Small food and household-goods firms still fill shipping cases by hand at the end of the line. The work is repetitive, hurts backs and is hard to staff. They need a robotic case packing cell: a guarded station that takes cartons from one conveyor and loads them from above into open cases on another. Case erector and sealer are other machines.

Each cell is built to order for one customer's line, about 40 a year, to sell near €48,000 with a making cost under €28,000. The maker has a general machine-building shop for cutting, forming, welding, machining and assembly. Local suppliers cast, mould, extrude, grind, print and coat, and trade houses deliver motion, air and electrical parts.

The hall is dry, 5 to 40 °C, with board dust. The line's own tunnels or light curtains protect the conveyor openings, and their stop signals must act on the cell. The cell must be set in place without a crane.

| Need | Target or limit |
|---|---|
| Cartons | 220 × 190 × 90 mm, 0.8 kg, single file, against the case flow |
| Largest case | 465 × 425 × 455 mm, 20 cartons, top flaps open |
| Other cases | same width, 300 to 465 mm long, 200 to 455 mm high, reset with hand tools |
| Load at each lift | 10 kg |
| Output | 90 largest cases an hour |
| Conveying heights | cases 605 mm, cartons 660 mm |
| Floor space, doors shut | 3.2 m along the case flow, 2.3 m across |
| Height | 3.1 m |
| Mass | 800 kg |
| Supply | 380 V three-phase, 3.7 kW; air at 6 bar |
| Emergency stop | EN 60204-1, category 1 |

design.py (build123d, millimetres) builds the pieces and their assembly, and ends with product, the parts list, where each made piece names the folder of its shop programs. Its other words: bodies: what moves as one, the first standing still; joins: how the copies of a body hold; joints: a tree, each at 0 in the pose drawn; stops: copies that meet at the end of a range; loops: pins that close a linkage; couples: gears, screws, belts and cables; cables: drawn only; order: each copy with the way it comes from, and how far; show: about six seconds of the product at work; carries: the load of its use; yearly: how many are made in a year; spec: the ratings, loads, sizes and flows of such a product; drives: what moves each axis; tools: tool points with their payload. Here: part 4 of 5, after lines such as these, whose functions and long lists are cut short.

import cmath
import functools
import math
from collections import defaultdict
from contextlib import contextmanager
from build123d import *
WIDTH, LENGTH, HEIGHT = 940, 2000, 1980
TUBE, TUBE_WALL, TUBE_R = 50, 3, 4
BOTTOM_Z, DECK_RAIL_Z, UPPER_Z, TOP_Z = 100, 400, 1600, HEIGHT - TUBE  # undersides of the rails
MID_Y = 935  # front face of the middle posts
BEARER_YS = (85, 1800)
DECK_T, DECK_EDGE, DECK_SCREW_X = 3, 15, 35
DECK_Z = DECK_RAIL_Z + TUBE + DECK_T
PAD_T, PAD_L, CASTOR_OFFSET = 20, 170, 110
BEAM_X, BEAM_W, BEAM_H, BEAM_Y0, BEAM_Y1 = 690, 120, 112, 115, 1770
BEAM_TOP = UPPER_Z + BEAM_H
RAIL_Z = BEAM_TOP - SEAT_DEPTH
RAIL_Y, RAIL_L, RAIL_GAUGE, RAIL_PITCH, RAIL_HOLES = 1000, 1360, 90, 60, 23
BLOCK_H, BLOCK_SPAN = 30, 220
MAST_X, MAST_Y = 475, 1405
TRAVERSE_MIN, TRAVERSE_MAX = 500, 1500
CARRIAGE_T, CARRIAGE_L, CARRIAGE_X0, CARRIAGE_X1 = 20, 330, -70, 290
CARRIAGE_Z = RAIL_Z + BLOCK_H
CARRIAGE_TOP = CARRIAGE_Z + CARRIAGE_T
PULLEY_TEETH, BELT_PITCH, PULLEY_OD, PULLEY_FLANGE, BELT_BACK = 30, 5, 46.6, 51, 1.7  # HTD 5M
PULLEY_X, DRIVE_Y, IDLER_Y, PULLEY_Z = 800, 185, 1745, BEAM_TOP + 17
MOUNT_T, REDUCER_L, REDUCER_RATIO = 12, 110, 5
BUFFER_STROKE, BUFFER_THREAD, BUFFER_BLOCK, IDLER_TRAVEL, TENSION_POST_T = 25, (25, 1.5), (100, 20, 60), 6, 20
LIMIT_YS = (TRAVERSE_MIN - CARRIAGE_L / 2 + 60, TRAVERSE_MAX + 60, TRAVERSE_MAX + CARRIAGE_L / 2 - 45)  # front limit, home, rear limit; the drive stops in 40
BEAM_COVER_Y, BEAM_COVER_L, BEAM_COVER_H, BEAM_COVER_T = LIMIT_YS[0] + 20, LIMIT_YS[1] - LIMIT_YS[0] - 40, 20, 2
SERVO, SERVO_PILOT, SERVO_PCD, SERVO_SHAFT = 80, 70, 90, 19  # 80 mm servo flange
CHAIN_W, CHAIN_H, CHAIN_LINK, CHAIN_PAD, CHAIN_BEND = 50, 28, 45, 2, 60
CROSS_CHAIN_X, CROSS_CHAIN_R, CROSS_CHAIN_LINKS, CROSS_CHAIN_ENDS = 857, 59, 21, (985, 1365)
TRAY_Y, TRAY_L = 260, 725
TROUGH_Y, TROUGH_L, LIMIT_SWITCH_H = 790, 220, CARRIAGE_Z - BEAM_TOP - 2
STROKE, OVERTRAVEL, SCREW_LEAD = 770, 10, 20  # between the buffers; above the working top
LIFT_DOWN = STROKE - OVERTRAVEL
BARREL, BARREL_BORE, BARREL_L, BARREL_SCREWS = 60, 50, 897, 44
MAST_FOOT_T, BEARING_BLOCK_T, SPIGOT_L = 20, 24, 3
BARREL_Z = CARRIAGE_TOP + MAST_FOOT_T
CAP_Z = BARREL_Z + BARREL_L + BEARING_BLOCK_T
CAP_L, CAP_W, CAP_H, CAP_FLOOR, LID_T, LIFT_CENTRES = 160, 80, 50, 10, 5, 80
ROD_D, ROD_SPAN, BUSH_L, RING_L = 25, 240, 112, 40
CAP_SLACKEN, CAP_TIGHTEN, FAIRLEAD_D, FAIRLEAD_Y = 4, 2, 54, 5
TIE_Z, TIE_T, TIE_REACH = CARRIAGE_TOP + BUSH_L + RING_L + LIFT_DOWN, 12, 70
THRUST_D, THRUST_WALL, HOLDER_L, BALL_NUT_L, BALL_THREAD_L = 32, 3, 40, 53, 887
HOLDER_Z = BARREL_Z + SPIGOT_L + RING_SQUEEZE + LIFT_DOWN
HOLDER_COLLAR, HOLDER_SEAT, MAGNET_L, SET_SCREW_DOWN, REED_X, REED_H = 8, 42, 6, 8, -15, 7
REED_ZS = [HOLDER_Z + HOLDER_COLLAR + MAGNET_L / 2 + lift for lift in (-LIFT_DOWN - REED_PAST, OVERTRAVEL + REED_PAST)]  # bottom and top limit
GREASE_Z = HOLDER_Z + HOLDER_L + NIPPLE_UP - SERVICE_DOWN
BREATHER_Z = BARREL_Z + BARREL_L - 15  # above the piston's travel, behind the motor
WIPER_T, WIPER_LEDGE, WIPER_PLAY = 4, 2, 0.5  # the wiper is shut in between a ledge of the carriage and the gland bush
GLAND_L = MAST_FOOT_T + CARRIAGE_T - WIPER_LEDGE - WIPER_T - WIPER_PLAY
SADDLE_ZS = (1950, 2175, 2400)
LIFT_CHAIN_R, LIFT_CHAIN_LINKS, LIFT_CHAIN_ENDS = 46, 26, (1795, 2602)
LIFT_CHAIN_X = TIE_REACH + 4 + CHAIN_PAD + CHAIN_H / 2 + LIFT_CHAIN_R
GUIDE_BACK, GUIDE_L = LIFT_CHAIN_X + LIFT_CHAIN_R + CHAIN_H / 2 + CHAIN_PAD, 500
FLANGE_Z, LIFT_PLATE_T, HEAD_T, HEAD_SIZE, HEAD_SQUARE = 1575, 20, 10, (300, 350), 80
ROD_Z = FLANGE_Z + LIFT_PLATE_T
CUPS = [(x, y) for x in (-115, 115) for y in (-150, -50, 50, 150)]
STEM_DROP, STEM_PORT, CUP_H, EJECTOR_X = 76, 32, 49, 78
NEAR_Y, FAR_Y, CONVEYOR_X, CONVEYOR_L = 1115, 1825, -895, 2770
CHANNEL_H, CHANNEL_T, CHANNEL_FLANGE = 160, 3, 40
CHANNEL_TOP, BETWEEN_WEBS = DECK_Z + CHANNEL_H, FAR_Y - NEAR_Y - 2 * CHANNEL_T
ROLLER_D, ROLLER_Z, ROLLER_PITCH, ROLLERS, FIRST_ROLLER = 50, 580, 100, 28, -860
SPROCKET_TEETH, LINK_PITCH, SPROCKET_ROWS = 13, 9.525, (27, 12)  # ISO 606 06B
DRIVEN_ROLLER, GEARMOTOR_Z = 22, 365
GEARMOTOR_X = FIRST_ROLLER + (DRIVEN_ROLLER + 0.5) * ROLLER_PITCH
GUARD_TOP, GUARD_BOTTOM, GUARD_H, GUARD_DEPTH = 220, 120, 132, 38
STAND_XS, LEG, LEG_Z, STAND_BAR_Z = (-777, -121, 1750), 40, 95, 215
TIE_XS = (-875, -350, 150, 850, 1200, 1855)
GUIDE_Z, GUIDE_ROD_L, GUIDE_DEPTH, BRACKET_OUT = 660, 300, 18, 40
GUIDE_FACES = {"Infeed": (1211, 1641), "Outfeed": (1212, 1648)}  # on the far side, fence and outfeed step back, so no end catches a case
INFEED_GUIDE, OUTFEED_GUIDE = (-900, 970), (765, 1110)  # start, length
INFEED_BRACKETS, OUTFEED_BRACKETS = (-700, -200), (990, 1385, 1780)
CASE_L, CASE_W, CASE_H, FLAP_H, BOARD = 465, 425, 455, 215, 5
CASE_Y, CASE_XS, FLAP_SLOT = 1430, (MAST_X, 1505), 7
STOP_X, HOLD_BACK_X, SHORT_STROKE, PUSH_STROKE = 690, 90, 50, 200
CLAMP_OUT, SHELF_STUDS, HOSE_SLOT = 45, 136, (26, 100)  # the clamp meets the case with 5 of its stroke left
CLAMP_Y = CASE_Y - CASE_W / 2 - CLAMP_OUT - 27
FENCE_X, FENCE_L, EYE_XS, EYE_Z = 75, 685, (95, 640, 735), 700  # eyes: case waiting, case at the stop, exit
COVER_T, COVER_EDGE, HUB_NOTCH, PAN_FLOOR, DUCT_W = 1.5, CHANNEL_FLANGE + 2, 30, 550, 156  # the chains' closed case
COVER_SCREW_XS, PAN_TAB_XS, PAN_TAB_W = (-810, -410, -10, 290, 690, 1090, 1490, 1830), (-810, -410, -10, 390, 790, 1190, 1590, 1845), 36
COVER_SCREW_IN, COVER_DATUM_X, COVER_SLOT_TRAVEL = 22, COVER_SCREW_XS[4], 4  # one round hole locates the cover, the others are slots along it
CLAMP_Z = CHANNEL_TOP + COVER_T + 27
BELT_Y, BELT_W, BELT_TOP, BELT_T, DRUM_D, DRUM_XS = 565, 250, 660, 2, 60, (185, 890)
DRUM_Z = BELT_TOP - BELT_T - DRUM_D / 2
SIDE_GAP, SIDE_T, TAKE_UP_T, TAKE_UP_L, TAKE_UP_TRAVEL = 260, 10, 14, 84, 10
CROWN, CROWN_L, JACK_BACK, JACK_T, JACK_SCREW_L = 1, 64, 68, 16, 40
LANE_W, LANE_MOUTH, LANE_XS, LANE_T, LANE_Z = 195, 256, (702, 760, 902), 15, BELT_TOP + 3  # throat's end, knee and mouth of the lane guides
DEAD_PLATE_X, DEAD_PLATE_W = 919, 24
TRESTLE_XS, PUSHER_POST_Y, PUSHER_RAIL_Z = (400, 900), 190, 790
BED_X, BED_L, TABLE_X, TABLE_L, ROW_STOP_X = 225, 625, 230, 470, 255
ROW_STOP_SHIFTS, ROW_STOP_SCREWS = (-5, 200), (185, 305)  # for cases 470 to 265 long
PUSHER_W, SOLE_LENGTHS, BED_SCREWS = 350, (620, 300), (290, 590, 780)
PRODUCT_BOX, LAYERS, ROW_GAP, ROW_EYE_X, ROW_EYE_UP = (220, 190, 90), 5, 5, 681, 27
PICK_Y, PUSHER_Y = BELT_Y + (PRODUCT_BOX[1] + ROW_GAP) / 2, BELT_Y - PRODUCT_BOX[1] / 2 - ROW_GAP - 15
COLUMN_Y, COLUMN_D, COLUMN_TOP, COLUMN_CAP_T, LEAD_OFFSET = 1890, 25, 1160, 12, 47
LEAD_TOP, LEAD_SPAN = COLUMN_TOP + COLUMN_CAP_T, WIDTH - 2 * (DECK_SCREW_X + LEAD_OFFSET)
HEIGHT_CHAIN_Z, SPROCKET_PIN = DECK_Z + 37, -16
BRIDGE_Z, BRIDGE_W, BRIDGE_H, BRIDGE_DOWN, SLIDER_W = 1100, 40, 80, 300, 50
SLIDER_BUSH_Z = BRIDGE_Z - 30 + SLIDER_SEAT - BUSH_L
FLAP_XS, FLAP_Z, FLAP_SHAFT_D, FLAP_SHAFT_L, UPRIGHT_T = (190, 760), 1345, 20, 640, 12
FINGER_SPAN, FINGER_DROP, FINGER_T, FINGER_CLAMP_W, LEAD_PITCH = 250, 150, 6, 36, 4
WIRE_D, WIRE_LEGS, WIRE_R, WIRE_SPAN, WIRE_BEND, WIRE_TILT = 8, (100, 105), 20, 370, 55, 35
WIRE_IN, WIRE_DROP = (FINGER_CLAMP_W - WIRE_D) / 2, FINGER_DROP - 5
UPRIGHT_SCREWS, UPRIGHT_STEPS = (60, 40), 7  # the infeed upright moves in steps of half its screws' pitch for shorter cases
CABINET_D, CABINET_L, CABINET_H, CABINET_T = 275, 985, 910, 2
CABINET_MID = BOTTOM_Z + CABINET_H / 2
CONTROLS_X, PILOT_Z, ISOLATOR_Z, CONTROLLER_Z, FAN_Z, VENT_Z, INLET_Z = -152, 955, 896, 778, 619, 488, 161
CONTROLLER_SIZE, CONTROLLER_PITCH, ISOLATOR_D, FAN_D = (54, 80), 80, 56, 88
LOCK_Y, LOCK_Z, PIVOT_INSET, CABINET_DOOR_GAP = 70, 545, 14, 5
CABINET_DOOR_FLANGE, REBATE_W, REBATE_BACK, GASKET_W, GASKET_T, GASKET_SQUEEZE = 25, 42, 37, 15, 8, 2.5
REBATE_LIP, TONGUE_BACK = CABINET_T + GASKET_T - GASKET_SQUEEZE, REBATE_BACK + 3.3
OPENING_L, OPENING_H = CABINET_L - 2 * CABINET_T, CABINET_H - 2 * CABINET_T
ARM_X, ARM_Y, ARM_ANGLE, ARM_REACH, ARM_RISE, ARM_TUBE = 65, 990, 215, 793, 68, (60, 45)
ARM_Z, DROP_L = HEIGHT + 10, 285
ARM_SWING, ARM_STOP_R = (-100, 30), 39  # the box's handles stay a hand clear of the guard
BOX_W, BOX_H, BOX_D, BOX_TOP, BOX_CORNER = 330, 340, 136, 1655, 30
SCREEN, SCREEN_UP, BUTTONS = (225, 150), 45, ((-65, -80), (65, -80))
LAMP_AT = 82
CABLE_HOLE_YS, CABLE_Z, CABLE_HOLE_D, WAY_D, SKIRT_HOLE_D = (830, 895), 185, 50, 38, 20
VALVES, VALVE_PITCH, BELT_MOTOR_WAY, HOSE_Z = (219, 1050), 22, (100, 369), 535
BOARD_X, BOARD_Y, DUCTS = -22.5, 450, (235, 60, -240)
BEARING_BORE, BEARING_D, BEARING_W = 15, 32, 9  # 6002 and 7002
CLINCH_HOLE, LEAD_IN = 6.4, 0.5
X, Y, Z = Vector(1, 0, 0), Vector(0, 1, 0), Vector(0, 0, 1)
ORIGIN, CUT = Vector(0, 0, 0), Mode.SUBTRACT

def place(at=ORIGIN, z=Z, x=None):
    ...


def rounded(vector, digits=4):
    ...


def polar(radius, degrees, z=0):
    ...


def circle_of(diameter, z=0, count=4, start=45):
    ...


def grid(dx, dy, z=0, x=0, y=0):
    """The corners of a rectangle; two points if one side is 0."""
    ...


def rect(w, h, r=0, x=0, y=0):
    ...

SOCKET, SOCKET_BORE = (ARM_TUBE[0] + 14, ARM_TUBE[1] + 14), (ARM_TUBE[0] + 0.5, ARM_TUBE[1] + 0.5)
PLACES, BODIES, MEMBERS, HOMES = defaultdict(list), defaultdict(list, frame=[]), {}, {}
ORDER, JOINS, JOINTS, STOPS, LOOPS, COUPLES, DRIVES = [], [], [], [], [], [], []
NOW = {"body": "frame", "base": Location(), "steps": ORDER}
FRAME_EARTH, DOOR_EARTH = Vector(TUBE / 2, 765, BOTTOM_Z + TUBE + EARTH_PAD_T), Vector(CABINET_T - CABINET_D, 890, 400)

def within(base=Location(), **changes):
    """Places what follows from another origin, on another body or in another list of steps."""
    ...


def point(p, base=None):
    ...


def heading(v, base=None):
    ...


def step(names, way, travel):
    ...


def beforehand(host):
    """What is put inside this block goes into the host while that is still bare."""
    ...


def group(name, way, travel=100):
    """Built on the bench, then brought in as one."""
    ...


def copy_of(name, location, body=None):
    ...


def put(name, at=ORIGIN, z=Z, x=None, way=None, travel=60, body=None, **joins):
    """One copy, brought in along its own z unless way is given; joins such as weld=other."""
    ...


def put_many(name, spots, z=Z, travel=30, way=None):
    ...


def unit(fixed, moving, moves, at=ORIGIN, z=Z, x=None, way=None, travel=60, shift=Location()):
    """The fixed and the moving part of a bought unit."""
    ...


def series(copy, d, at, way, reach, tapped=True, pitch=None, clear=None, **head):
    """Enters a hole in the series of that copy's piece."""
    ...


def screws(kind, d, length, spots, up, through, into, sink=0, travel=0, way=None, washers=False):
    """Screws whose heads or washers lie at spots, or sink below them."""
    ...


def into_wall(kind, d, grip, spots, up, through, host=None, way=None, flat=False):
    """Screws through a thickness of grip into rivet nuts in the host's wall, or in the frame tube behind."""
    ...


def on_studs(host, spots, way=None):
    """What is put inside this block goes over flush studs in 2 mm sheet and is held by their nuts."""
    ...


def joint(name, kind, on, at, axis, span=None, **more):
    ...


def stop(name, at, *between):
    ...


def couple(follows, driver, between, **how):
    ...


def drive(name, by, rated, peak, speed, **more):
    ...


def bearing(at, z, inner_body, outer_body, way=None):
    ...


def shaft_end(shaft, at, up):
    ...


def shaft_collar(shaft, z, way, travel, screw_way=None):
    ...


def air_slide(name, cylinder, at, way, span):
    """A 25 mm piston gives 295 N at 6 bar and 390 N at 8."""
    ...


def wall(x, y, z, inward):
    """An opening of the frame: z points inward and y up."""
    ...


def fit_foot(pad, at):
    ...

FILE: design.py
def fit_case_conveyor():
    web, xs = NEAR_Y + CHANNEL_T, [FIRST_ROLLER + k * ROLLER_PITCH for k in range(ROLLERS)]
    names = [f"roller {k + 1}" for k in range(ROLLERS)]  # equal sprockets: all turn at the motor's 90 rpm, 14 m a minute
    with group("roller bed", [[0, 0, 220], [2000, 0, 0]]):
        near = put("Drive channel", (CONVEYOR_X, NEAR_Y, DECK_Z), X)
        rollers = [unit("Roller axle", "Roller", name, (x, web, ROLLER_Z), Y, X if k % 2 else -X)[1] for k, (x, name) in enumerate(zip(xs, names))]
        for k, x in enumerate(xs):
            joint(names[k], "hinge", "frame", (x, CASE_Y, ROLLER_Z), Y)
            if k not in (DRIVEN_ROLLER, ROLLERS - 1):
                turn = -1 if k % 2 else 1
                chain = put("Roller chain", (xs[k + k % 2], web + SPROCKET_ROWS[k % 2], ROLLER_Z), Y * -turn, X * turn, "wound")
                follower, driver = (k, k + 1) if k < DRIVEN_ROLLER else (k + 1, k)
                couple(names[follower], names[driver], [rollers[follower], rollers[driver]], belt=chain)
        pan_under = put("Chain pan", (CONVEYOR_X, NEAR_Y, PAN_FLOOR), X, way=[[0, 0, -6], [0, 4.6, 0], [0, 0, -20], [0, 50, 0], [0, 0, -200]])
        duct = put("Chain duct", (GEARMOTOR_X, NEAR_Y, DECK_Z), way=Y)
        for sheet, spots in ((pan_under, [Vector(x, NEAR_Y, PAN_FLOOR - 15) for x in PAN_TAB_XS]), (duct, grid(DUCT_W + 30, 0, DECK_Z + 50, GEARMOTOR_X, NEAR_Y))):
            JOINS.extend([clinched, sheet, "press"] for clinched in put_many("Clinch nut", [p + Y * (CHANNEL_T + COVER_T) for p in spots], Y))
            for spot in spots:
                series(sheet, 5, spot, Y, CHANNEL_T + COVER_T, tapped=False, clear=CLINCH_HOLE)
            screws("Button", 5, 12, spots, -Y, near, None)
        ties = [put("Tie bar", (x, web, DECK_Z + 25), Y) for x in TIE_XS]
        far = put("Plain channel", (CONVEYOR_X, FAR_Y, DECK_Z), X, way=Y)
        axles = [(f"Roller axle-{k + 1}", x, ROLLER_Z) for k, x in enumerate(xs)]  # screwed at both ends, each axle is a tie too
        for rod, x, z in [(tie, x, DECK_Z + 25) for tie, x in zip(ties, TIE_XS)] + axles:
            screws("Button", 8, 16, [(x, NEAR_Y, z)], -Y, near, rod)
            screws("Button", 8, 16, [(x, FAR_Y, z)], Y, far, rod)
    sides = ((near, NEAR_Y, 1), (far, FAR_Y, -1))
    for channel, y, inward in sides:
        into_wall("Cap", 6, CHANNEL_T, grid(600, 0, DECK_Z + CHANNEL_T, 490, y + 32 * inward), Z, channel, "Rear deck-1", [[0, 0, 16], [0, 40 * inward, 0], [0, 0, HEIGHT]])
        put("Hose grommet", (VALVES[0] - VALVE_PITCH, y, HOSE_Z), Y * -inward, travel=12)
    for k, x in enumerate(STAND_XS):
        with group(f"stand {k + 1}", -Z):
            cross, tops, soles = put("Stand bar", (x, NEAR_Y + LEG, STAND_BAR_Z), Y), [], []
            for _, y, inward in sides:
                at = Vector(x, y + inward * LEG / 2, LEG_Z)
                leg = put("Stand leg", at, way=Y * -inward, weld=cross)
                tops.append(put("Stand top", (at.X, at.Y, DECK_Z - 5), x=X * inward, weld=leg))
                soles.append((put("Stand sole", at - Z * PAD_T, way=-Z, weld=leg), at - Z * PAD_T))
            for sole in soles:
                fit_foot(*sole)
        for top, (channel, y, inward) in zip(tops, sides):
            screws("Cap", 8, 20, grid(80, 0, DECK_Z - 5, x, y + 24 * inward), -Z, [top, channel], None)
            put_many("Stop nut M8", grid(80, 0, DECK_Z + CHANNEL_T, x, y + 24 * inward))

    with within(place((GEARMOTOR_X, web + SPROCKET_ROWS[0] + 19, GEARMOTOR_Z), -Y)):
        under = DECK_Z - GEARMOTOR_Z
        bracket = put("Motor bracket", Y * under, X, -Z, -Y)
        into_wall("Cap", 6, 4, grid(170, 0, 25, y=under - 4), -Y, bracket, near)
        motor = unit("Roller motor", "Roller motor shaft", "rollers", way=-Z)
        screws("Cap", 6, 16, circle_of(104, 4), Z, [], motor[0], washers=True)
        with within(body="rollers"):
            wheel = put("Drive sprocket", Z * 19)
            shaft_end(motor[1], Z * 23, Z)
        chain = put("Drive chain", (-ROLLER_PITCH / 2, ROLLER_Z - GEARMOTOR_Z, 19), way="wound")
        joint("rollers", "hinge", "frame", ORIGIN, -Z)
        drive("rollers", motor, 17, 25, 540)
        for k in (DRIVEN_ROLLER, DRIVEN_ROLLER + 1):
            couple(names[k], "rollers", [rollers[k], wheel], belt=chain)
        with within(Pos(0, under - 9, 4)):
            with group("drive guard", Z):
                face = put("Guard face", Z * GUARD_DEPTH)
                for spot in grid(140, 0, y=-28):
                    put("Guard sleeve", spot, way=-Z, weld=face)
                put("Guard band", way=-Z, weld=face)
            screws("Cap", 4, 45, grid(140, 0, GUARD_DEPTH + 2, y=-28), Z, face, bracket)
    cover = put("Chain cover", (CONVEYOR_X, NEAR_Y, CHANNEL_TOP), X, way=[[0, 0, 70], [2000, 0, 0]])
    screws("Button", 3, 5, [(x, NEAR_Y + COVER_SCREW_IN, CHANNEL_TOP + COVER_T) for x in COVER_SCREW_XS], Z, cover, near)

    for run, (start, length), spots in (("Infeed", INFEED_GUIDE, INFEED_BRACKETS), ("Outfeed", OUTFEED_GUIDE, OUTFEED_BRACKETS)):
        for (channel, y, inward), face in zip(sides, GUIDE_FACES[run]):
            for x in spots:
                with within(place((x, y - BRACKET_OUT * inward, GUIDE_Z), x=X * inward)):
                    into_wall("Button", 6, 8, grid(50, 0, -122, y=BRACKET_OUT - 8), -Y, put("Guide bracket", way=-Y), channel)
            with within(place((0, face - (GUIDE_DEPTH - 4) * inward, GUIDE_Z), X, Y * inward)), group(f"{run.lower()} guide on {channel}", X, 230):
                rail = put(f"{run} rail", Z * start)
                for x in spots:
                    rod = put("Short rail rod" if (run, channel) == ("Infeed", near) else "Rail rod", (-4, 0, x), -X)
                    screws("Countersunk", 6, 20, [(4, 0, x)], X, rail, rod)
                strip = put(f"{run} wear strip", Z * start, travel=length + 10)
                screws("Countersunk", 5, 16, [(GUIDE_DEPTH - 4, 0, start + (25 if start > 0 else length - 25))], X, strip, rail)
            put_many("Star knob", [(x, y - BRACKET_OUT * inward, GUIDE_Z + 6) for x in spots])

    fence_y = CASE_Y + CASE_W / 2
    fence = put("Case fence", (FENCE_X, fence_y, CHANNEL_TOP), X, way=Z)
    into_wall("Button", 6, 3, [(x, FAR_Y - 15, CHANNEL_TOP + 3) for x in (190, 390, 690)], Z, fence, far)
    for x in EYE_XS:
        fit_eye(fence, (x, fence_y + 3, EYE_Z), Y, 16)
    with within(place((CASE_XS[0], CLAMP_Y, CLAMP_Z), Y, -X)):
        with group("case clamp", Y):
            shelf = put("Clamp shelf", (0, -27, -38), Y)
            cylinder = unit("Short cylinder", "Short piston", "case clamp", way=Y, shift=Pos(0, 0, CLAMP_OUT))
            screws("Countersunk", 5, 16, [(x, -27, z) for x in (-19, 19) for z in (-38, -56)], -Y, shelf, cylinder[0])  # flush, so the shelf slides over the channel
            with within(Pos(0, 0, CLAMP_OUT + 12), body="case clamp"):
                pad = put("Clamp pad", Y * 6)
                for spot in grid(36, 0, 15):
                    series(pad, 6, spot, -Z, 15, tapped=False, clear=9.2, sink=(16, 8))
                put_many("Pad sleeve", grid(36, 0))
                screws("Cap", 6, 16, grid(36, 0, 8.5), Z, [], cylinder[1])
        studs = grid(SHELF_STUDS, 0, -5, y=-27 - COVER_T - CHANNEL_T)
        with beforehand(near):
            JOINS.extend([stud, near, "press"] for stud in put_many("Shelf stud", studs, Y, way=-Y))
        for spot in studs:
            series(near, 6, spot, Y, CHANNEL_T, tapped=False, clear=6)
            series(cover, 6, spot, Y, CHANNEL_T + COVER_T, tapped=False, clear=8)
        put_many("Setting nut", grid(SHELF_STUDS, 0, -5, y=-21), Y, 14)
        air_slide("case clamp", cylinder, ORIGIN, Z, [-CLAMP_OUT, SHORT_STROKE - CLAMP_OUT])


def fit_eye(host, at, back, screw_length):
    fit_small("Photo eye", host, at, back, None, 25, 13, screw_length)


def fit_small(name, host, at, up, x, pitch, high, screw_length):
    with within(place(at, up, x)):
        screws("Cap", 3, screw_length, grid(pitch, 0, high), Z, put(name, travel=15), host)

def fit_product_belt():
    outside, sole_top = SIDE_GAP / 2 + SIDE_T, DECK_Z + 10
    with group("collator", X, WIDTH):
        rail, soles, legs = put("Pusher rail", (TRESTLE_XS[0] - 25, PUSHER_POST_Y, PUSHER_RAIL_Z + 10), X), [], {}
        saddle = put("Pusher saddle", (MAST_X, PUSHER_POST_Y + 90, PUSHER_RAIL_Z - 8), way=-Z, weld=rail)
        for x, name, hands in zip(TRESTLE_XS, ("Long sole", "Short sole"), ((-1, 1), (-1,))):
            post = put("Pusher post", (x, PUSHER_POST_Y, sole_top), way=-Z, weld=rail)
            soles.append(put(name, (x, PUSHER_POST_Y - 40, DECK_Z + 5), Y, way=-Z, weld=post))
            for k in hands:
                legs[x, k] = put("Belt leg", (x, BELT_Y + k * (outside + 7.5), sole_top), weld=soles[-1])
        with group("belt unit", Z):
            bed = put("Belt bed", (BED_X, BELT_Y, BELT_TOP - BELT_T), X, way=Y)
            sides = {-1: put("Belt side", (DRUM_XS[0], BELT_Y - SIDE_GAP / 2, DRUM_Z), -Y)}
            into_wall("Button", 5, SIDE_T, [(x, BELT_Y - outside, DRUM_Z + 10) for x in BED_SCREWS], -Y, sides[-1], bed)
            bodies = ("product belt", "tail drum")
            drums = [put(name, (x, BELT_Y + outside + 11, DRUM_Z), -Y, -Z, Y, 80, body) for name, x, body in zip(("Drive drum", "Tail drum"), DRUM_XS, bodies)]
            belt = put("Product belt", (DRUM_XS[0], BELT_Y, DRUM_Z), -Y, way="wound")
            sides[1] = put("Belt side", (DRUM_XS[0], BELT_Y + outside, DRUM_Z), -Y, way=Y)
            into_wall("Button", 5, SIDE_T, [(BED_SCREWS[2], BELT_Y + outside, DRUM_Z + 10)], Y, sides[1], bed)
            for x, drum, body in zip(DRUM_XS, drums, bodies):
                joint(body, "hinge", "frame", (x, BELT_Y, DRUM_Z), -Y)
                for k, side in sides.items():
                    with within(place((x, BELT_Y + k * outside, DRUM_Z), Y * k)):
                        JOINS.append([bearing(ORIGIN, Z, body, "frame")[1], drum, "press"])
                        put("Take up block", Z * TAKE_UP_T, -Z, way=Z)
                        if (drum, k) == (drums[0], -1):
                            put("Drum key", (4, 0, 37), X, Z, travel=10, body=body)
                            motor = unit("Belt motor", "Belt motor shaft", body, Z * TAKE_UP_T)
                            screws("Cap", 6, 80, grid(60, 0, TAKE_UP_T + 56), Z, motor[0], side)
                        else:
                            screws("Cap", 6, 25, grid(60, 0, TAKE_UP_T), Z, [], side, washers=True)
                        if drum == drums[1]:
                            jack, head = put("Jack block", X * -JACK_BACK), Vector(-TAKE_UP_L / 2 - JACK_SCREW_L, 0, TAKE_UP_T / 2)
                            screws("Cap", 5, 25, grid(0, 24, JACK_T, -JACK_BACK), Z, jack, side, washers=True)
                            put("Jack screw", head, -X)
                            series(jack, 6, head, X, JACK_SCREW_L)
            drive(bodies[0], motor, 10, 15, 540)
            couple(bodies[1], bodies[0], drums[::-1], belt=belt)
            table = put("Layer table", (TABLE_X, BELT_Y + outside, BELT_TOP), X, way=Y)
            into_wall("Button", 5, SIDE_T + 3, [(x, BELT_Y + outside + 3, DRUM_Z + 10) for x in BED_SCREWS[:2]], Y, [table, sides[1]], bed)
            with within(place((ROW_EYE_X, BELT_Y - outside, BELT_TOP + ROW_EYE_UP), -Y)):  # sees that the row is complete
                bracket = put("Row eye bracket")
                screws("Button", 5, 12, grid(20, 0, 3, y=-47), Z, bracket, sides[-1])
                fit_eye(bracket, Z * 3, Z, 16)
            end = put("Row stop", (ROW_STOP_X - 15, BELT_Y, BELT_TOP), X, way=Z)
            with within(Pos(ROW_STOP_X - 7.5, BELT_Y, BELT_TOP)):
                screws("Cap", 6, 65, [(0, y, 50) for y in ROW_STOP_SCREWS], Z, end, None)
                put_many("Setting nut", [(0, y, -3) for y in ROW_STOP_SCREWS], -Z, 14)
            fit_eye(end, (ROW_STOP_X - 15, BELT_Y, BELT_TOP + ROW_EYE_UP), -X, 20)
            dead_plate = put("Dead plate", (DEAD_PLATE_X, BELT_Y, BELT_TOP - BELT_T))
            for k, side in sides.items():
                y = BELT_Y + k * (outside - SIDE_T / 2)
                screws("Button", 4, 10, [(DEAD_PLATE_X, y, BELT_TOP)], Z, dead_plate, side)
                guide = put("Lane guide", (0, BELT_Y, LANE_Z + LANE_T * (k < 0)), Z * k, way=Z)
                screws("Button", 5, 25, [(x, y, LANE_Z + LANE_T) for x in (LANE_XS[0] + 25, LANE_XS[2] - 65)], Z, guide, side, washers=True)
        for (x, k), leg in legs.items():
            screws("Cap", 6, 25, grid(26, 0, DRUM_Z - 36, x, BELT_Y + k * (outside + 15)), Y * k, leg, sides[k])
        with within(place((MAST_X, PUSHER_Y, PUSHER_RAIL_Z - 29), Y, -X)):
            cylinder = unit("Pusher cylinder", "Pusher piston", "pusher", travel=200, shift=Pos(0, 0, PUSH_STROKE))
            screws("Cap", 5, 16, [(x, 29, z) for x in (-19, 19) for z in (-70, -200)], Y, saddle, cylinder[0])
            with within(Pos(0, 0, PUSH_STROKE + 12), body="pusher"):
                screws("Button", 6, 12, grid(36, 0, 3), Z, put("Pusher plate", X * (PUSHER_W / 2), -X, Z, Z), cylinder[1])
            air_slide("pusher", cylinder, ORIGIN, Z, [-PUSH_STROKE, 0])
    into_wall("Cap", 6, 10, grid(0, 500, sole_top, TRESTLE_XS[0], 500), Z, soles[0], "Front deck-1")
    into_wall("Cap", 6, 10 + DECK_T, grid(0, 140, sole_top, WIDTH - DECK_SCREW_X, PUSHER_POST_Y + 115), Z, [soles[1], "Front deck-1"])


def fit_flap_holders():
    back, foot_top, sliders, wheels = COLUMN_Y - SLIDER_W / 2, DECK_Z + 10, {}, []
    columns = ((DECK_SCREW_X, -1), (WIDTH - DECK_SCREW_X, 1))
    for x, k in columns:
        with within(place((x, COLUMN_Y, 0), x=X * k)):
            with group(f"column at {x}", [[-150 * k, 0, 0], [0, 250, 0]]):
                column = put("Column", Z * foot_top)
                collar = shaft_collar(column, SLIDER_BUSH_Z - 15 - BRIDGE_DOWN, Z, 470)
                bush = put("Slider bush", Z * SLIDER_BUSH_Z, travel=160, body="flap height")
                sliders[k] = put("Bridge slider", Z * (BRIDGE_Z + 30), -Z, X, way=Z, travel=100, body="flap height", glue=bush)
                cap = put("Column cap", Z * COLUMN_TOP)
                screws("Countersunk", 8, 30, [Z * LEAD_TOP], Z, cap, column)
                wheels.append(fit_height_screw(cap, sliders[k], by_hand=k > 0))
                foot = put("Column foot", Z * DECK_Z, way=-Z)
                screws("Countersunk", 8, 30, [Z * DECK_Z], -Z, foot, column)
                if k > 0:
                    stop("flap height", -BRIDGE_DOWN, bush, collar)
                    stop("flap height", COLUMN_TOP - BRIDGE_Z - 30, sliders[k], cap)
                    joint("flap height", "slide", "frame", Z * BRIDGE_Z, Z, [-BRIDGE_DOWN, COLUMN_TOP - BRIDGE_Z - 30])
            into_wall("Cap", 6, 10 + DECK_T, grid(0, 76, foot_top), Z, [foot, "Rear deck-1"])
    chain = put("Height chain", (DECK_SCREW_X + LEAD_OFFSET, COLUMN_Y, HEIGHT_CHAIN_Z), way="wound")
    couple("second screw", "height knob", wheels, belt=chain)  # both ends of the bridge rise together
    with within(body="flap height"):
        with group("flap bridge", [[0, 0, 15], [0, -2, 0], [0, 0, 175], [0, -60, 0], [WIDTH, 0, 0]]):
            bridge = put("Bridge", (DECK_EDGE, back - BRIDGE_W / 2, BRIDGE_Z), X)
            for n in range(UPRIGHT_STEPS + 2):
                for v in (-1, 1):
                    series(bridge, 6, (FLAP_XS[0] + n * UPRIGHT_SCREWS[0] / 2, back - BRIDGE_W, BRIDGE_Z + v * UPRIGHT_SCREWS[1] / 2), Y, BRIDGE_W, tapped=False)
            for x, k, name in zip(FLAP_XS, (-1, 1), ("infeed flaps", "outfeed flaps")):
                with within(place((x, back, FLAP_Z), Y, -X)):
                    upright = put("Flap upright")
                    screws("Cap", 6, 50, grid(*UPRIGHT_SCREWS, -BRIDGE_W, y=BRIDGE_Z - FLAP_Z), -Z, bridge, upright)
                    actuator = unit("Rotary actuator", "Rotary table", name, Z * UPRIGHT_T)
                    screws("Cap", 6, 65, grid(68, 110, UPRIGHT_T + 54, y=-15), Z, actuator[0], upright)
                joint(name, "hinge", "flap height", (x, back, FLAP_Z), Y * k, [0, 90])
                drive(name, actuator, 5, 6.5, 300)
                with within(body=name):
                    fit_flap_shaft(actuator[1], Vector(x, back - 2, FLAP_Z), k)
        for x, k in columns:
            screws("Cap", 6, 50, [(x - k * u, back - BRIDGE_W, BRIDGE_Z + v) for u in (22.5, 65) for v in (-20, 20)], -Y, bridge, sliders[k])


def fit_height_screw(cap, slider, by_hand):
    """One of the bridge's two lead screws; gives its sprocket."""
    body = "height knob" if by_hand else "second screw"
    with within(Pos(-LEAD_OFFSET, 0, BRIDGE_Z - 38), body="flap height"):
        lead_nut = put("Lead nut", way=-Z)
        screws("Cap", 4, 16, grid(0, 34), -Z, lead_nut, slider)
    with within(Pos(-LEAD_OFFSET, 0, LEAD_TOP)):
        spindle = put("Lead screw" if by_hand else "Second lead screw", travel=730, body=body)
        if by_hand:
            screws("Cap", 4, 60, grid(32, 0, 48, y=17), Z, put("Position counter", travel=75), cap)
            lock = put("Height lock", (0, 7.95, -COLUMN_CAP_T / 2), Y, travel=25)
            with within(body=body):
                put("Height knob", Z * 50)
                put("Cross pin", (-17.5, 0, 58), X, press=spindle)
            joint(body, "hinge", "frame", ORIGIN, -Z, [mm * 360 / LEAD_PITCH for mm in (-BRIDGE_DOWN, COLUMN_TOP - BRIDGE_Z - 30)], holds_by=[lock, spindle])
            couple("flap height", body, [lead_nut, spindle], ratio=LEAD_PITCH / 360, unit=True)
        else:
            screws("Cap", 4, 25, grid(32, 0, 16, y=17), Z, put("Screw keeper"), cap)
            joint(body, "hinge", "frame", ORIGIN, -Z)
    with within(Pos(-LEAD_OFFSET, 0, HEIGHT_CHAIN_Z), body=body):
        wheel = put("Height sprocket", way=-Z)
        put("Cross pin", (17.5, 0, SPROCKET_PIN), -X, press=spindle)
    return wheel


def fit_flap_shaft(table, at, outward):
    """Raised, the fingers lie level over the case's mouth with their wires' legs up, and a case passes under them.

    They swing down inside the mouth: the wires fold the end flap outward, and their slanted legs wedge the side flaps apart.
    The loaded head comes over only once the reed switches report them down.
    """
    with within(place(at, -Y)):
        hub = put("Shaft hub")
        screws("Cap", 5, 16, circle_of(50, 8), Z, hub, table)
        shaft = put("Flap shaft")
        put("Cross pin", (-17.5, 0, 26), X, press=shaft)
    for end in (1, -1):
        with within(place((at.X, CASE_Y + end * FINGER_SPAN / 2 + 12 * outward, at.Z), Y * -outward, X * outward)):
            clamp = put("Finger clamp", way=Z * outward, travel=400, clamp=shaft)
            put("Clamp lever", (FINGER_CLAMP_W / 2, 17, 12), X, -Z, travel=35)
            with group(f"finger on {clamp}", -Y, 150):
                finger, back = put("Flap finger", (-FINGER_CLAMP_W / 2, 0, 12), -X, Z), Z * (outward * end)
                corner = Vector(-WIRE_IN, -WIRE_DROP, 12) - back * ((WIRE_SPAN - FINGER_SPAN) / 2)
                put("Flap wire", corner, back.cross(polar(1, 180 - WIRE_TILT)), back, X, weld=finger)
            screws("Button", 5, 16, [(-FINGER_CLAMP_W / 2 - FINGER_T, v, 12) for v in (-18, -30)], -X, finger, clamp)


def chain_run(radius, links, end):
    """An energy chain leaves the origin along +x, turns left through a half circle and ends at x = end. Gives its pivots, its links' angles and the bend's x."""
    def lay(bend):
        pivots = [0j]
        while len(pivots) <= links:
            p, centre = pivots[-1], complex(bend, radius)
            reach, angle = cmath.polar(p - centre)
            if p.imag == 0 and p.real + CHAIN_LINK <= bend:
                pivots.append(p + CHAIN_LINK)
            elif p.imag > radius and (p.real <= bend or abs(p - complex(bend, 2 * radius)) <= CHAIN_LINK):
                pivots.append(complex(p.real - math.sqrt(CHAIN_LINK ** 2 - (2 * radius - p.imag) ** 2), 2 * radius))
            else:
                pivots.append(centre + cmath.rect(radius, angle + math.acos((reach ** 2 + radius ** 2 - CHAIN_LINK ** 2) / (2 * reach * radius))))
        return pivots

    bend = (links * CHAIN_LINK - math.pi * radius + end) / 2
    for _ in range(6):
        bend += (end - lay(bend)[-1].real) / 2
    pivots = lay(bend)
    return pivots, [abs(math.degrees(cmath.phase(b - a))) for a, b in zip(pivots, pivots[1:])], bend


CHAIN_PIVOTS = {}
CHAINS = {"traverse": lambda travel: chain_run(CROSS_CHAIN_R, CROSS_CHAIN_LINKS, CROSS_CHAIN_ENDS[0] - CROSS_CHAIN_ENDS[1] - travel),
          "lift": lambda travel: chain_run(LIFT_CHAIN_R, LIFT_CHAIN_LINKS, LIFT_CHAIN_ENDS[1] - LIFT_CHAIN_ENDS[0] + travel)}


def chain_bends(axis, travel):
    angles = CHAINS[axis](travel)[1]
    return {f"{axis} chain {k}": angles[k] - angles[k - 1] for k in range(1, len(angles) - 1)}


def fit_energy_chain(axis, hosts, screw_way=None):
    """Each link hinges on the one before; the end links are screwed to the two hosts."""
    (pivots, angles, _), bends = CHAINS[axis](0), chain_bends(axis, 0)
    bodies, spots = [NOW["body"], *bends, axis], [Location((p.real, p.imag, 0), (0, 0, a)) for p, a in zip(pivots, angles)]
    links = [copy_of("Chain link" if body in bends else "Chain end link", spot, body) for spot, body in zip(spots, bodies)]
    CHAIN_PIVOTS[axis] = [(body, point(spot.position)) for body, spot in zip(bodies, spots)]
    for link in links:
        step([link], "threaded", 0)  # the chain comes snapped together and is laid in whole
    for last, (name, bend), spot in zip(bodies, bends.items(), spots[1:]):
        joint(name, "hinge", last, spot.position, Z, rounded((-bend, CHAIN_BEND - bend)), limp=True)
    LOOPS.append({"between": bodies[-2:], "at": rounded(point(spots[-1].position)), "axis": rounded(heading(Z))})
    heads = [(CHAIN_LINK / 2, 3 - CHAIN_H / 2, z) for z in (-13, 13)]
    with within(spots[0]):
        into_wall("Button", 4, 3 + CHAIN_PAD, heads, Y, links[0], hosts[0])
    with within(spots[-1], body=axis):
        screws("Button", 4, 10, heads, Y, links[-1], hosts[1], way=screw_way)


def fit_traverse():
    travel = [TRAVERSE_MIN - MAST_Y, TRAVERSE_MAX - MAST_Y]
    with group("traverse", Z, 600):
        beam, blocks = put("Beam", (BEAM_X, BEAM_Y0, UPPER_Z + BEAM_H / 2), Y), {}
        for x in (BEAM_X - RAIL_GAUGE / 2, BEAM_X + RAIL_GAUGE / 2):
            rail = put("Profile rail", (x, RAIL_Y, RAIL_Z))
            screws("Cap", 5, 20, [(x, RAIL_Y + RAIL_PITCH * (k - RAIL_HOLES // 2), RAIL_Z + 17.5) for k in range(RAIL_HOLES)], Z, rail, beam, sink=8.5)
            for spot in grid(0, BLOCK_SPAN, RAIL_Z, x, MAST_Y):
                blocks[put("Rail block", spot, way=Y, travel=450, body="traverse")] = spot
        for y in LIMIT_YS:
            fit_small("Limit switch", beam, (BEAM_X, y, BEAM_TOP), Z, X, 26, 10, 16)
        cover = put("Beam cover", (BEAM_X, BEAM_COVER_Y, BEAM_TOP + BEAM_COVER_H / 2), Y, way=Z)
        spots = [Vector(BEAM_X + u, BEAM_COVER_Y + v, BEAM_TOP) for u, v in ((11, 40), (-11, BEAM_COVER_L / 2), (11, BEAM_COVER_L - 40))]
        for spot in spots:  # access holes over the screws in its floor
            series(cover, 8, spot + Z * BEAM_COVER_H, -Z, BEAM_COVER_T, tapped=False)
            series(cover, 4, spot, Z, BEAM_COVER_T, tapped=False)
        screws("Button", 4, 10, [p + Z * BEAM_COVER_T for p in spots], Z, [], beam, travel=35)
        with within(body="traverse"):
            carriage = put("Carriage plate", (MAST_X, MAST_Y, CARRIAGE_Z))
            for rail_block, spot in blocks.items():
                screws("Cap", 5, 20, grid(32, 36, CARRIAGE_TOP, spot.X, spot.Y), Z, carriage, rail_block, sink=5.5)

        with within(Pos(PULLEY_X, DRIVE_Y, BEAM_TOP)):
            mount, seat = put("Drive plate"), PULLEY_Z - BEAM_TOP
            screws("Cap", 8, 25, grid(76, 70, MOUNT_T, BEAM_X - PULLEY_X), Z, mount, beam)
            gears = [copy_of(f"Reducer {name}", place(), body) for name, body in (("housing", "frame"), ("output", "traverse pulley"), ("input", "traverse rotor"))]
            step(gears, -Z, 60)
            screws("Cap", 6, 25, circle_of(70, MOUNT_T), Z, mount, gears[0])
            motor = unit("Traverse motor", "Traverse rotor", "traverse rotor", Z * -REDUCER_L, x=-Y, way=-Z, shift=Rot(0, 0, 90))
            screws("Cap", 5, 20, circle_of(SERVO_PCD, -REDUCER_L - 10), -Z, motor[0], gears[0])
            with within(body="traverse pulley"):
                pulley = put("Traverse pulley", Z * seat)
                shaft_end(gears[1], Z * (seat + 30), Z)
            joint("traverse pulley", "hinge", "frame", ORIGIN, -Z)
            joint("traverse rotor", "hinge", "frame", Z * -REDUCER_L, -Z)
        with within(Pos(PULLEY_X, IDLER_Y, BEAM_TOP)):
            mount = put("Idler plate")
            screws("Cap", 8, 25, grid(64, 0, MOUNT_T, BEAM_X - PULLEY_X), Z, [], beam, washers=True)
            pin = put("Idler pin", Z * MOUNT_T)
            with group("idler", Z):
                idler = put("Idler pulley", Z * seat, body="idler")
                for z, way in ((seat, -Z), (seat + 30 - BEARING_W, Z)):
                    JOINS.append([bearing(Z * z, Z, "frame", "idler", way)[0], idler, "press"])
                    if z == seat:
                        put("Idler spacer", Z * (seat + BEARING_W))
            screws("Cap", 8, 50, [Z * (seat + 34)], Z, [put("Idler washer", Z * (seat + 30)), pin], mount)
            joint("idler", "hinge", "frame", Z * seat, -Z)
        for end, k in zip(travel, (-1, 1)):
            with within(place((BEAM_X, MAST_Y + end + k * (CARRIAGE_L / 2 + BUFFER_STROKE), BEAM_TOP), x=X * k)):
                (_, thick, high), spot = BUFFER_BLOCK, Z * (CARRIAGE_Z + CARRIAGE_T / 2 - BEAM_TOP)
                holder = put("Buffer block", Y * (thick / 2))
                screws("Cap", 8, 70, [(x, thick / 2, high) for x in (-40, -22, 22, 40)], Z, holder, beam)
                series(holder, BUFFER_THREAD[0], spot, Y, thick, pitch=BUFFER_THREAD[1])
                stop("traverse", end, carriage, put("Buffer", spot, -Y, way=Y))
                put("Buffer nut", spot + Y * thick, Y, travel=100)
        with within(place((MAST_X + CARRIAGE_X1, MAST_Y, PULLEY_Z + 15), X), body="traverse"):
            anchor = put("Belt anchor", travel=15)
            screws("Countersunk", 6, 25, grid(40, 0, 10, y=8), Z, anchor, carriage)
        belt = put("Traverse belt", (PULLEY_X, DRIVE_Y, PULLEY_Z + 15), x=Y, way="wound")
        with within(place((PULLEY_X - PULLEY_OD / 2, MAST_Y, PULLEY_Z + 15), X), body="traverse"):
            clamp = put("Belt clamp", way=Y)
            screws("Cap", 5, 16, grid(70, 40, 6), Z, clamp, anchor)
    for pad, y in (("Beam pad-1", BEARER_YS[0] + 70), ("Beam pad-2", BEARER_YS[1] - 70)):  # shimmed to lie without twist
        screws("Cap", 8, 25, grid(84, 40, UPPER_Z - MOUNT_T, BEAM_X, y), -Z, pad, beam)
    draw = Vector(PULLEY_X, BEARER_YS[1] + TENSION_POST_T / 2, BEAM_TOP + MOUNT_T / 2)  # in line with the belt, this screw draws it to 700 N a strand and holds it
    series(mount, 6, draw, -Y, 45 + IDLER_TRAVEL)
    screws("Cap", 6, 45, [draw], Y, "Tension post-1", mount, washers=True)
    joint("traverse", "slide", "frame", (BEAM_X, MAST_Y, CARRIAGE_Z), Y, travel)
    couple("traverse pulley", "traverse", [pulley, clamp], ratio=360 / (PULLEY_TEETH * BELT_PITCH), belt=belt)
    couple("idler", "traverse pulley", [idler, pulley], belt=belt)
    couple("traverse rotor", "traverse pulley", [gears[2], gears[1]], ratio=REDUCER_RATIO, unit=True)
    drive("traverse", motor, 470, 1400, 1500)  # 2.4 N m x 5 x 0.94 on a pitch radius of 23.9

    floor, arm_y = CARRIAGE_TOP - CHAIN_H - 2 * (CROSS_CHAIN_R + CHAIN_PAD), CROSS_CHAIN_ENDS[1] - CHAIN_LINK / 2
    tray = put("Chain tray", (WIDTH - TUBE, TRAY_Y + TRAY_L, floor - 2), -Y, way=-Z)
    into_wall("Button", 5, 2, [(WIDTH - TUBE - 2, y, floor + 24) for y in (320, 600, 880)], -X, tray)
    trough = put("Cable trough", (WIDTH - TUBE, TROUGH_Y + TROUGH_L / 2, UPPER_Z), -Y, way=-Z)
    into_wall("Button", 5, 1.5, grid(0, TROUGH_L - 60, UPPER_Z - 1.5, WIDTH - TUBE + 16, TROUGH_Y), -Z, trough)
    with within(body="traverse"):
        arm = put("Chain arm", (CROSS_CHAIN_X - 57, arm_y, CARRIAGE_TOP))
        screws("Cap", 5, 12, grid(25, 0, CARRIAGE_TOP + 4, MAST_X + CARRIAGE_X1 - 24, arm_y), Z, arm, carriage)
    with within(place((CROSS_CHAIN_X, CROSS_CHAIN_ENDS[0], floor + CHAIN_PAD + CHAIN_H / 2), -X, -Y)):
        fit_energy_chain("traverse", (tray, arm), [[0, 0, -12], [0, 60, 0], [0, 0, 400]])


def fit_mast():
    with group("mast", Z, 450):
        foot = put("Mast foot", Z * CARRIAGE_TOP)
        put("Gland bush", Z * (BARREL_Z - GLAND_L), press=foot)
        put("Grease nipple", (-45, 0, BARREL_Z - MAST_FOOT_T / 2), -X)
        barrel = put("Barrel", Z * BARREL_Z)
        for name, z in (("Grease plug", GREASE_Z), ("Breather", BREATHER_Z)):
            put(name, (-BARREL / 2, 0, z), -X)
            series(barrel, 10, (-BARREL / 2, 0, z), X, 4, pitch=1)
        screws("Cap", 6, 30, grid(BARREL_SCREWS, BARREL_SCREWS, CARRIAGE_TOP), -Z, foot, barrel, sink=7)
        with group("ram", Z, 1100), within(body="lift"):
            tube = put("Thrust tube", Z * (ROD_Z + 10))
            put("Tube end", Z * ROD_Z, way=-Z, weld=tube)  # TIG
            holder = put("Nut holder", Z * HOLDER_Z, weld=tube)
            put("Piston magnet", Z * (HOLDER_Z + HOLDER_COLLAR))
            put("Guide ring", Z * (HOLDER_Z + HOLDER_COLLAR + MAGNET_L), press=holder)
            with group("ball screw", Z, 850):
                shoulder = CAP_Z - 2 * BEARING_W
                ball_nut, spindle = unit("Ball nut", "Ball screw", "lift screw", Z * (HOLDER_Z + HOLDER_L), shift=Pos(0, 0, shoulder - HOLDER_Z - HOLDER_L))
                with within(Pos(0, 0, shoulder - BALL_THREAD_L - 13), body="lift screw"):
                    put("Screw steady", way=-Z, press=spindle)
                    shaft_end(spindle, ORIGIN, -Z)
            put("Set screw", (22.5, 0, HOLDER_Z + HOLDER_L - SET_SCREW_DOWN), X, travel=8)
        housing = put("Bearing block", Z * (CAP_Z - BEARING_BLOCK_T), travel=80)
        unit("Thrust outer rings", "Thrust inner rings", "lift screw", Z * shoulder, travel=70)
        put("Screw lock nut", Z * CAP_Z, body="lift screw")
        with within(Pos(0, 0, CAP_Z)):
            flange = Vector(SERVO / 2 - LIFT_CENTRES, 13, -6)
            put("Motor jack", flange, -X)
            series(housing, 5, flange, X, 18 + CAP_SLACKEN)
            case = put("Belt case")
            screws("Cap", 6, 50, grid(BARREL_SCREWS, BARREL_SCREWS, CAP_FLOOR), Z, housing, barrel, washers=True)
            motor = unit("Lift motor", "Lift rotor", "lift rotor", X * -LIFT_CENTRES, way=-Z)
            screws("Cap", 5, 20, [p - X * LIFT_CENTRES for p in circle_of(SERVO_PCD, -10)], -Z, motor[0], case, travel=200)
            pulleys = [put("Motor pulley", (-LIFT_CENTRES, 0, CAP_FLOOR), body="lift rotor")]
            with group("pulley in its belt", Z):  # the slack belt slips over the motor's plain pulley, and is then jacked to 160 N a strand
                pulleys.append(put("Screw pulley", Z * CAP_FLOOR, body="lift screw"))
                belt = put("Lift belt", (-LIFT_CENTRES, 0, CAP_FLOOR + 18), way="wound")
            for body, shaft, x in (("lift rotor", motor[1], -LIFT_CENTRES), ("lift screw", spindle, 0)):
                with within(body=body):
                    shaft_end(shaft, (x, 0, CAP_FLOOR + 28), Z)
                joint(body, "hinge", "traverse", X * x, Z)
            screws("Countersunk", 4, 12, grid(CAP_L - 14, CAP_W - 12, CAP_H + LID_T, -LIFT_CENTRES / 2), Z, put("Belt case lid", Z * CAP_H), case)
        for z in REED_ZS:
            fit_small("Barrel switch", barrel, (REED_X, BARREL / 2, z), Y, Z, 16, REED_H, 12)
        for z in SADDLE_ZS:
            fit_small("Cable saddle", barrel, (0, BARREL / 2, z), Y, X, 39, 11, 16)
    screws("Cap", 8, 35, grid(68, 96, BARREL_Z), Z, foot, "Carriage plate-1", way=[[0, 0, 37], [-150, 0, 0], [0, 0, 1100]])
    couple("lift screw", "lift", [spindle, ball_nut], ratio=-360 / SCREW_LEAD, unit=True)
    couple("lift rotor", "lift screw", pulleys, belt=belt)
    drive("lift", motor, 650, 1900, 1000, brake=True)  # 2.4 N m x 2 pi x 0.87 over a lead of 20; 3000 rpm


def fit_lift():
    with within(Pos(MAST_X, MAST_Y, 0), body="traverse"):
        carriage, rods = "Carriage plate-1", {}
        put("Fairlead", (LIFT_CHAIN_X - LIFT_CHAIN_R, FAIRLEAD_Y, CARRIAGE_TOP), press=carriage)
        put("Rod wiper", Z * (CARRIAGE_Z + WIPER_LEDGE), press=carriage)
        fit_mast()
        for spot in grid(0, ROD_SPAN):
            with within(Pos(spot)):
                bush = put("Ball bush", Z * CARRIAGE_TOP)
                screws("Cap", 5, 20, circle_of(51, CARRIAGE_TOP + 8), Z, bush, carriage)
                with within(body="lift"):
                    rods[rod := put("Guide rod", Z * ROD_Z, travel=420)] = spot
                    upper = put("Buffer ring", Z * (TIE_Z - RING_L), press=rod)
                    lower = put("Buffer ring", Z * (CARRIAGE_Z - OVERTRAVEL - RING_L), way=-Z, travel=160, press=rod)
                    shaft_collar(rod, CARRIAGE_Z - OVERTRAVEL - RING_L - 15, -Z, 130, [[-150, 0, 0], [0, 0, 1100]])
        joint("lift", "slide", "traverse", Z * CARRIAGE_TOP, Z, [-LIFT_DOWN, OVERTRAVEL])
        stop("lift", -LIFT_DOWN, upper, bush)
        stop("lift", OVERTRAVEL, lower, carriage)
        with within(body="lift"):
            with group("tie", X):
                tie = put("Tie plate", Z * TIE_Z)
                hanger = put("Chain hanger", (TIE_REACH, 0, TIE_Z + 0.5), X)
                screws("Button", 5, 16, grid(0, 70, TIE_Z + TIE_T / 2, TIE_REACH + 4), X, hanger, tie)
            for rod, spot in rods.items():
                screws("Countersunk", 8, 30, [spot + Z * (TIE_Z + TIE_T)], Z, tie, rod)
            flange = put("Lift plate", Z * FLANGE_Z, way=-Z)
            for rod, spot in rods.items():
                screws("Cap", 10, 30, [spot + Z * FLANGE_Z], -Z, flange, rod, sink=11)
            screws("Cap", 10, 30, [Z * FLANGE_Z], -Z, flange, "Tube end-1", sink=11)
            for spot in grid(HEAD_SQUARE, 0, FLANGE_Z - 9):
                put("Dowel", spot, way=-Z, press=flange)
            with within(Pos(0, 0, FLANGE_Z - HEAD_T)):
                fit_head(flange)

        with within(Pos(GUIDE_BACK, 0, CARRIAGE_TOP)):
            with group("chain guide", Z):
                guide = put("Chain guide", Z * 5)
                for z in (195, 345, 495):
                    put("Guide strap", (-32, 0, z), -X, weld=guide)
                foot = put("Guide foot", X * 22, way=X)
                screws("Button", 5, 12, grid(0, 24, 25), -X, guide, foot)
                HOMES[guide] = HOMES[foot]
            screws("Cap", 6, 55, grid(0, 40, 45, 30), Z, foot, carriage)
        with within(place((LIFT_CHAIN_X + LIFT_CHAIN_R, 0, LIFT_CHAIN_ENDS[0]), -Y, Z)):
            fit_energy_chain("lift", (guide, hanger))


def stem_port(x, y):
    """The way in which a stem's hose leaves."""
    return (Vector(-x, 0) if abs(y) > 100 else Vector(0, -y)).normalized()


def fit_head(flange):
    with group("head", -Z):
        head = put("Head plate")
        for spot in grid(2 * EJECTOR_X, 0, HEAD_T):
            screws("Cap", 4, 16, grid(0, 136, HEAD_T + 8, spot.X), Z, put("Ejector", spot), head)
        for x, y in CUPS:
            unit("Stem sleeve", "Stem plunger", None, (x, y, 0), x=stem_port(x, y), way=-Z)
            series(head, 14, (x, y, 0), Z, HEAD_T, pitch=1)
            put("Lock nut M14", (x, y, HEAD_T), travel=35)
            unit("Cup fitting", "Suction cup", None, (x, y, -STEM_DROP), way=-Z, travel=15)
    screws("Cap", 8, 25, grid(HEAD_SQUARE, HEAD_SQUARE), -Z, head, flange)


BOARD_BASE, BOARD_SCREWS, EARTH_STUD = place((BOARD_X, BOARD_Y, CABINET_MID), -X, -Y), (640, 760), (375, -330)
RAIL_ROWS = {320: (("Main breaker", -220), ("Circuit breaker", -140), ("Circuit breaker", -100), ("Circuit breaker", -60), ("Contactor", 20), ("Contactor", 100), ("Power supply", 200)),
             150: (("Controller", -170), ("Safety relay", -20), ("Safety relay", -60), ("Relay block", 80), ("Fuse block", 200)),
             -330: (("Terminal strip", 0),)}


def fit_panel_device(name, at, out, thickness):
    put(name, at, out)
    put("Ring nut", Vector(at) - out * thickness, -out, travel=50)


def fit_cabinet():
    with group("cabinet", -X):
        shell = put("Cabinet shell", Z * BOTTOM_Z, Y, -X)
        front = put("Cabinet front wall", (0, CABINET_T, CABINET_MID), -Y, weld=shell)
        rear = put("Cabinet rear wall", (0, CABINET_L, CABINET_MID), -Y, way=Y, weld=shell)
        with within(wall(-CABINET_D, CABINET_L / 2, CABINET_MID, X)):
            uprights = [put("Upright rebate", (-k * OPENING_L / 2, k * OPENING_H / 2, 0), Y * -k, X * k, -Z, weld=end) for k, end in ((1, front), (-1, rear))]
            for k in (1, -1):
                put("Cross rebate", (k * (REBATE_W - OPENING_L / 2), -k * OPENING_H / 2, 0), X * k, Y * k, -Z, weld=[shell, *uprights])
        keeper = put("Lock keeper", (CABINET_DOOR_FLANGE - CABINET_D, CABINET_T + 12.5, LOCK_Z), X, way=-X, weld=uprights[0])
        with within(BOARD_BASE):
            with within(Pos(*EARTH_STUD, BOARD_X + CABINET_T)), on_studs(shell, [ORIGIN]):
                put("Earth lug")
            JOINS.extend([standoff, shell, "press"] for standoff in put_many("Standoff", grid(*BOARD_SCREWS, BOARD_X), way=-Z))
            with group("switchgear", Z, 300):
                board = put("Mounting plate", Z * -2.5)
                for v, devices in RAIL_ROWS.items():
                    into_wall("Button", 4, 1, grid(560, 0, 1, y=v), Z, rail := put("Din rail", Y * v), board)
                    for name, u in devices:
                        put(name, (u, v, 0), snap=rail)
                for v in DUCTS:
                    into_wall("Button", 4, 2, grid(560, 0, 2, y=v), Z, put("Wiring duct", Y * v), board)
                for name, u, lugs in (("Servo drive", -220, 166), ("Servo drive", -100, 166), ("Braking resistor", 20, 156), ("Mains filter", 200, 156)):
                    into_wall("Button", 4, 4, grid(0, lugs, 4, u, -90), Z, put(name, (u, -90, 0)), board)
            for spot in grid(*BOARD_SCREWS):
                series(shell, 6, spot, -Z, -BOARD_X, tapped=False, clear=8.7)
                screws("Cap", 6, 12, [spot], Z, board, None)
        through_door = [[0, 100, 0], [-CABINET_D, 0, 0]]
        devices = [("Isolator", 0, ISOLATOR_Z, grid(74, 0)), ("Cabinet fan", 0, FAN_Z, grid(82, 82))]
        devices += [("Speed controller", k * CONTROLLER_PITCH / 2, CONTROLLER_Z, grid(0, 98)) for k in (1, -1)]
        for name, x, z, studs in devices:
            with within(wall(CONTROLS_X + x, CABINET_T, z, Y)), on_studs(front, studs, through_door):
                put(name, way=through_door)
        through_door = [[0, -100, 0], [-CABINET_D, 0, 0]]
        with within(wall(CONTROLS_X, CABINET_L - CABINET_T, FAN_Z, -Y)), on_studs(rear, grid(82, 82), through_door):
            put("Outlet grille", way=through_door)
        fit_panel_device("Pilot lamp", (CONTROLS_X, 0, PILOT_Z), -Y, CABINET_T)
        fit_panel_device("Mains inlet", (CONTROLS_X, 0, INLET_Z), -Y, CABINET_T)
        fit_panel_device("Line socket", (CONTROLS_X, CABINET_L, INLET_Z), Y, CABINET_T)
        put_many("Cabinet grommet", [(-CABINET_T, y, CABLE_Z) for y in CABLE_HOLE_YS], -X)
    into_wall("Cap", 6, CABINET_T, [(-CABINET_T, y + TUBE / 2, z) for y in (0, MID_Y) for z in (280, 620, 900)], -X, shell)

    with within(wall(-CABINET_D, CABINET_L / 2, CABINET_MID, X)):
        pivot = Vector(CABINET_L / 2 - CABINET_T - CABINET_DOOR_GAP - PIVOT_INSET, 0, PIVOT_INSET)
        with group("cabinet door", -Z), within(body="cabinet door"):
            leaf = put("Cabinet door")
            put("Door gasket", Z * CABINET_T, glue=leaf)
            with within(NOW["base"].inverse() * wall(*DOOR_EARTH, X)), on_studs(leaf, [ORIGIN]):
                put("Earth lug")
            bushes = [put("Door pivot", pivot + up * (CABINET_H / 2 - CABINET_T), -up, travel=20, body="frame") for up in (Y, -Y)]
            with within(lock := place((LOCK_Y - CABINET_L / 2, LOCK_Z - CABINET_MID, 0), -Z, -X)):
                housing, spindle = unit("Lock housing", "Lock spindle", "cabinet lock")
                screws("Button", 4, 8, grid(0, 64, -CABINET_T), -Z, leaf, housing)
                joint("cabinet lock", "hinge", "cabinet door", ORIGIN, Z, [0, 90], holds_by=[spindle, housing])
        for up, bush in zip((Y, -Y), bushes):
            screws("Button", 6, 12, [pivot + up * (CABINET_H / 2)], up, shell, bush)
        with within(lock, body="cabinet lock"):  # fitted with the door swung open
            put("Lock tongue", Z * -TONGUE_BACK, way=-Z, travel=20)
            screws("Button", 6, 12, [Z * -TONGUE_BACK], -Z, [], spindle, washers=True)
        joint("cabinet door", "hinge", "frame", pivot, -Y, [0, 90], after={"cabinet lock": 90})  # as far as the infeed guide allows
        stop("cabinet door", 0, leaf, keeper)

def fit_screen_arm():
    def side_screws(socket, tube, at):
        for side in (Y, -Y):
            screws("Button", 6, 14, [Vector(at) + side * (SOCKET[1] / 2)], side, socket, tube)

    tube_end = ARM_RISE - 58 - DROP_L
    with within(Pos(ARM_X, ARM_Y, ARM_Z)):
        put("Arm grommet")
        base, swivel = unit("Arm base", "Arm swivel", "screen arm", shift=Rot(0, 0, ARM_ANGLE))
        screws("Button", 6, 16, circle_of(104, 7, start=ARM_ANGLE + 45), Z, base, "Arm pad-1")
        joint("screen arm", "hinge", "frame", ORIGIN, Z, ARM_SWING, holds_by=[swivel, base])
        for end in ARM_SWING:
            stop("screen arm", end, swivel, base)
        with within(Rot(0, 0, ARM_ANGLE), body="screen arm"):
            side_screws(swivel, boom := put("Arm tube", (70, 0, ARM_RISE), X, Z), (97, 0, ARM_RISE))
            side_screws(elbow := put("Arm elbow", (ARM_REACH, 0, ARM_RISE), way=X), boom, (ARM_REACH - 82, 0, ARM_RISE))
            side_screws(elbow, drop := put("Drop tube", (ARM_REACH, 0, tube_end), way=-Z), (ARM_REACH, 0, ARM_RISE - 85))
            socket, flange = unit("Coupling socket", "Coupling flange", "screen", (ARM_REACH, 0, tube_end), way=-Z, shift=Rot(0, 0, -ARM_ANGLE))
            side_screws(socket, drop, (ARM_REACH, 0, tube_end + 25))
            joint("screen", "hinge", "screen arm", (ARM_REACH, 0, tube_end - 30), Z, [-150, 150], holds_by=[flange, socket])
    hang = polar(ARM_REACH, ARM_ANGLE) + Vector(ARM_X, ARM_Y, 0)
    with within(wall(hang.X - BOX_D / 2, hang.Y, BOX_TOP - BOX_H / 2, X), body="screen"):
        with group("screen box", -Y):
            back, corners = put("Box back", Z * BOX_D), {}
            for (u, v, _), turn in zip(rect(2, 2), (X, Y, -X, -Y)):
                corner = put("Box corner", (u * BOX_W / 2, v * BOX_H / 2, 0), x=turn, way=-Z)
                corners[corner] = Vector(u * (BOX_W / 2 - 20), v * (BOX_H / 2 - 20), -2)
                screws("Button", 5, 12, [corners[corner] + Z * (BOX_D + 4)], Z, back, corner)
            top = put("Box top", (0, BOX_H / 2 - 5, BOX_D / 2), Y, way=-Z, travel=140)
            put("Box bottom", (0, 5 - BOX_H / 2, BOX_D / 2), -Y, way=-Z, travel=140)
            for k in (-1, 1):
                side = put("Box side", (k * (BOX_W / 2 - 5), 0, BOX_D / 2), X * k, Y * -k, -Z, 140)
                handle = put("Box handle", (k * (BOX_W / 2 - 2), 0, 18), X * k, Y * -k)
                screws("Button", 5, 12, grid(0, 220, 18, k * (BOX_W / 2 - 5)), X * -k, side, handle)
        screws("Cap", 6, 12, [(p.X, BOX_H / 2 - 5, BOX_D / 2 + p.Y) for p in circle_of(62)], -Y, top, flange)
        with group("screen front", -Z):
            front = put("Box front", Z * -2)
            with within(Pos(0, SCREEN_UP, 0)), on_studs(front, grid(SCREEN[0] + 20, 100)):
                unit("Touch screen", "Screen face", None, shift=Pos(0, 0, -6.5))
            for name, (u, v) in zip(("Stop button", "Start button"), BUTTONS):
                fit_panel_device(name, (u, v, -2), -Z, 2)
        for corner, spot in corners.items():
            screws("Button", 5, 12, [spot], -Z, front, corner)

    with within(Pos(LAMP_AT, LAMP_AT, HEIGHT - TUBE_R)):
        put("Lamp grommet")
        tiers = [copy_of(name, place(Z * z)) for name, z in (("Tower base", 0), ("Tower collar", 118), ("Green tier", 134), ("Yellow tier", 170), ("Red tier", 206))]
        step(tiers, Z, 60)
        screws("Cap", 4, 12, circle_of(42, 6, 3), Z, tiers[0], "Lamp gusset-1")
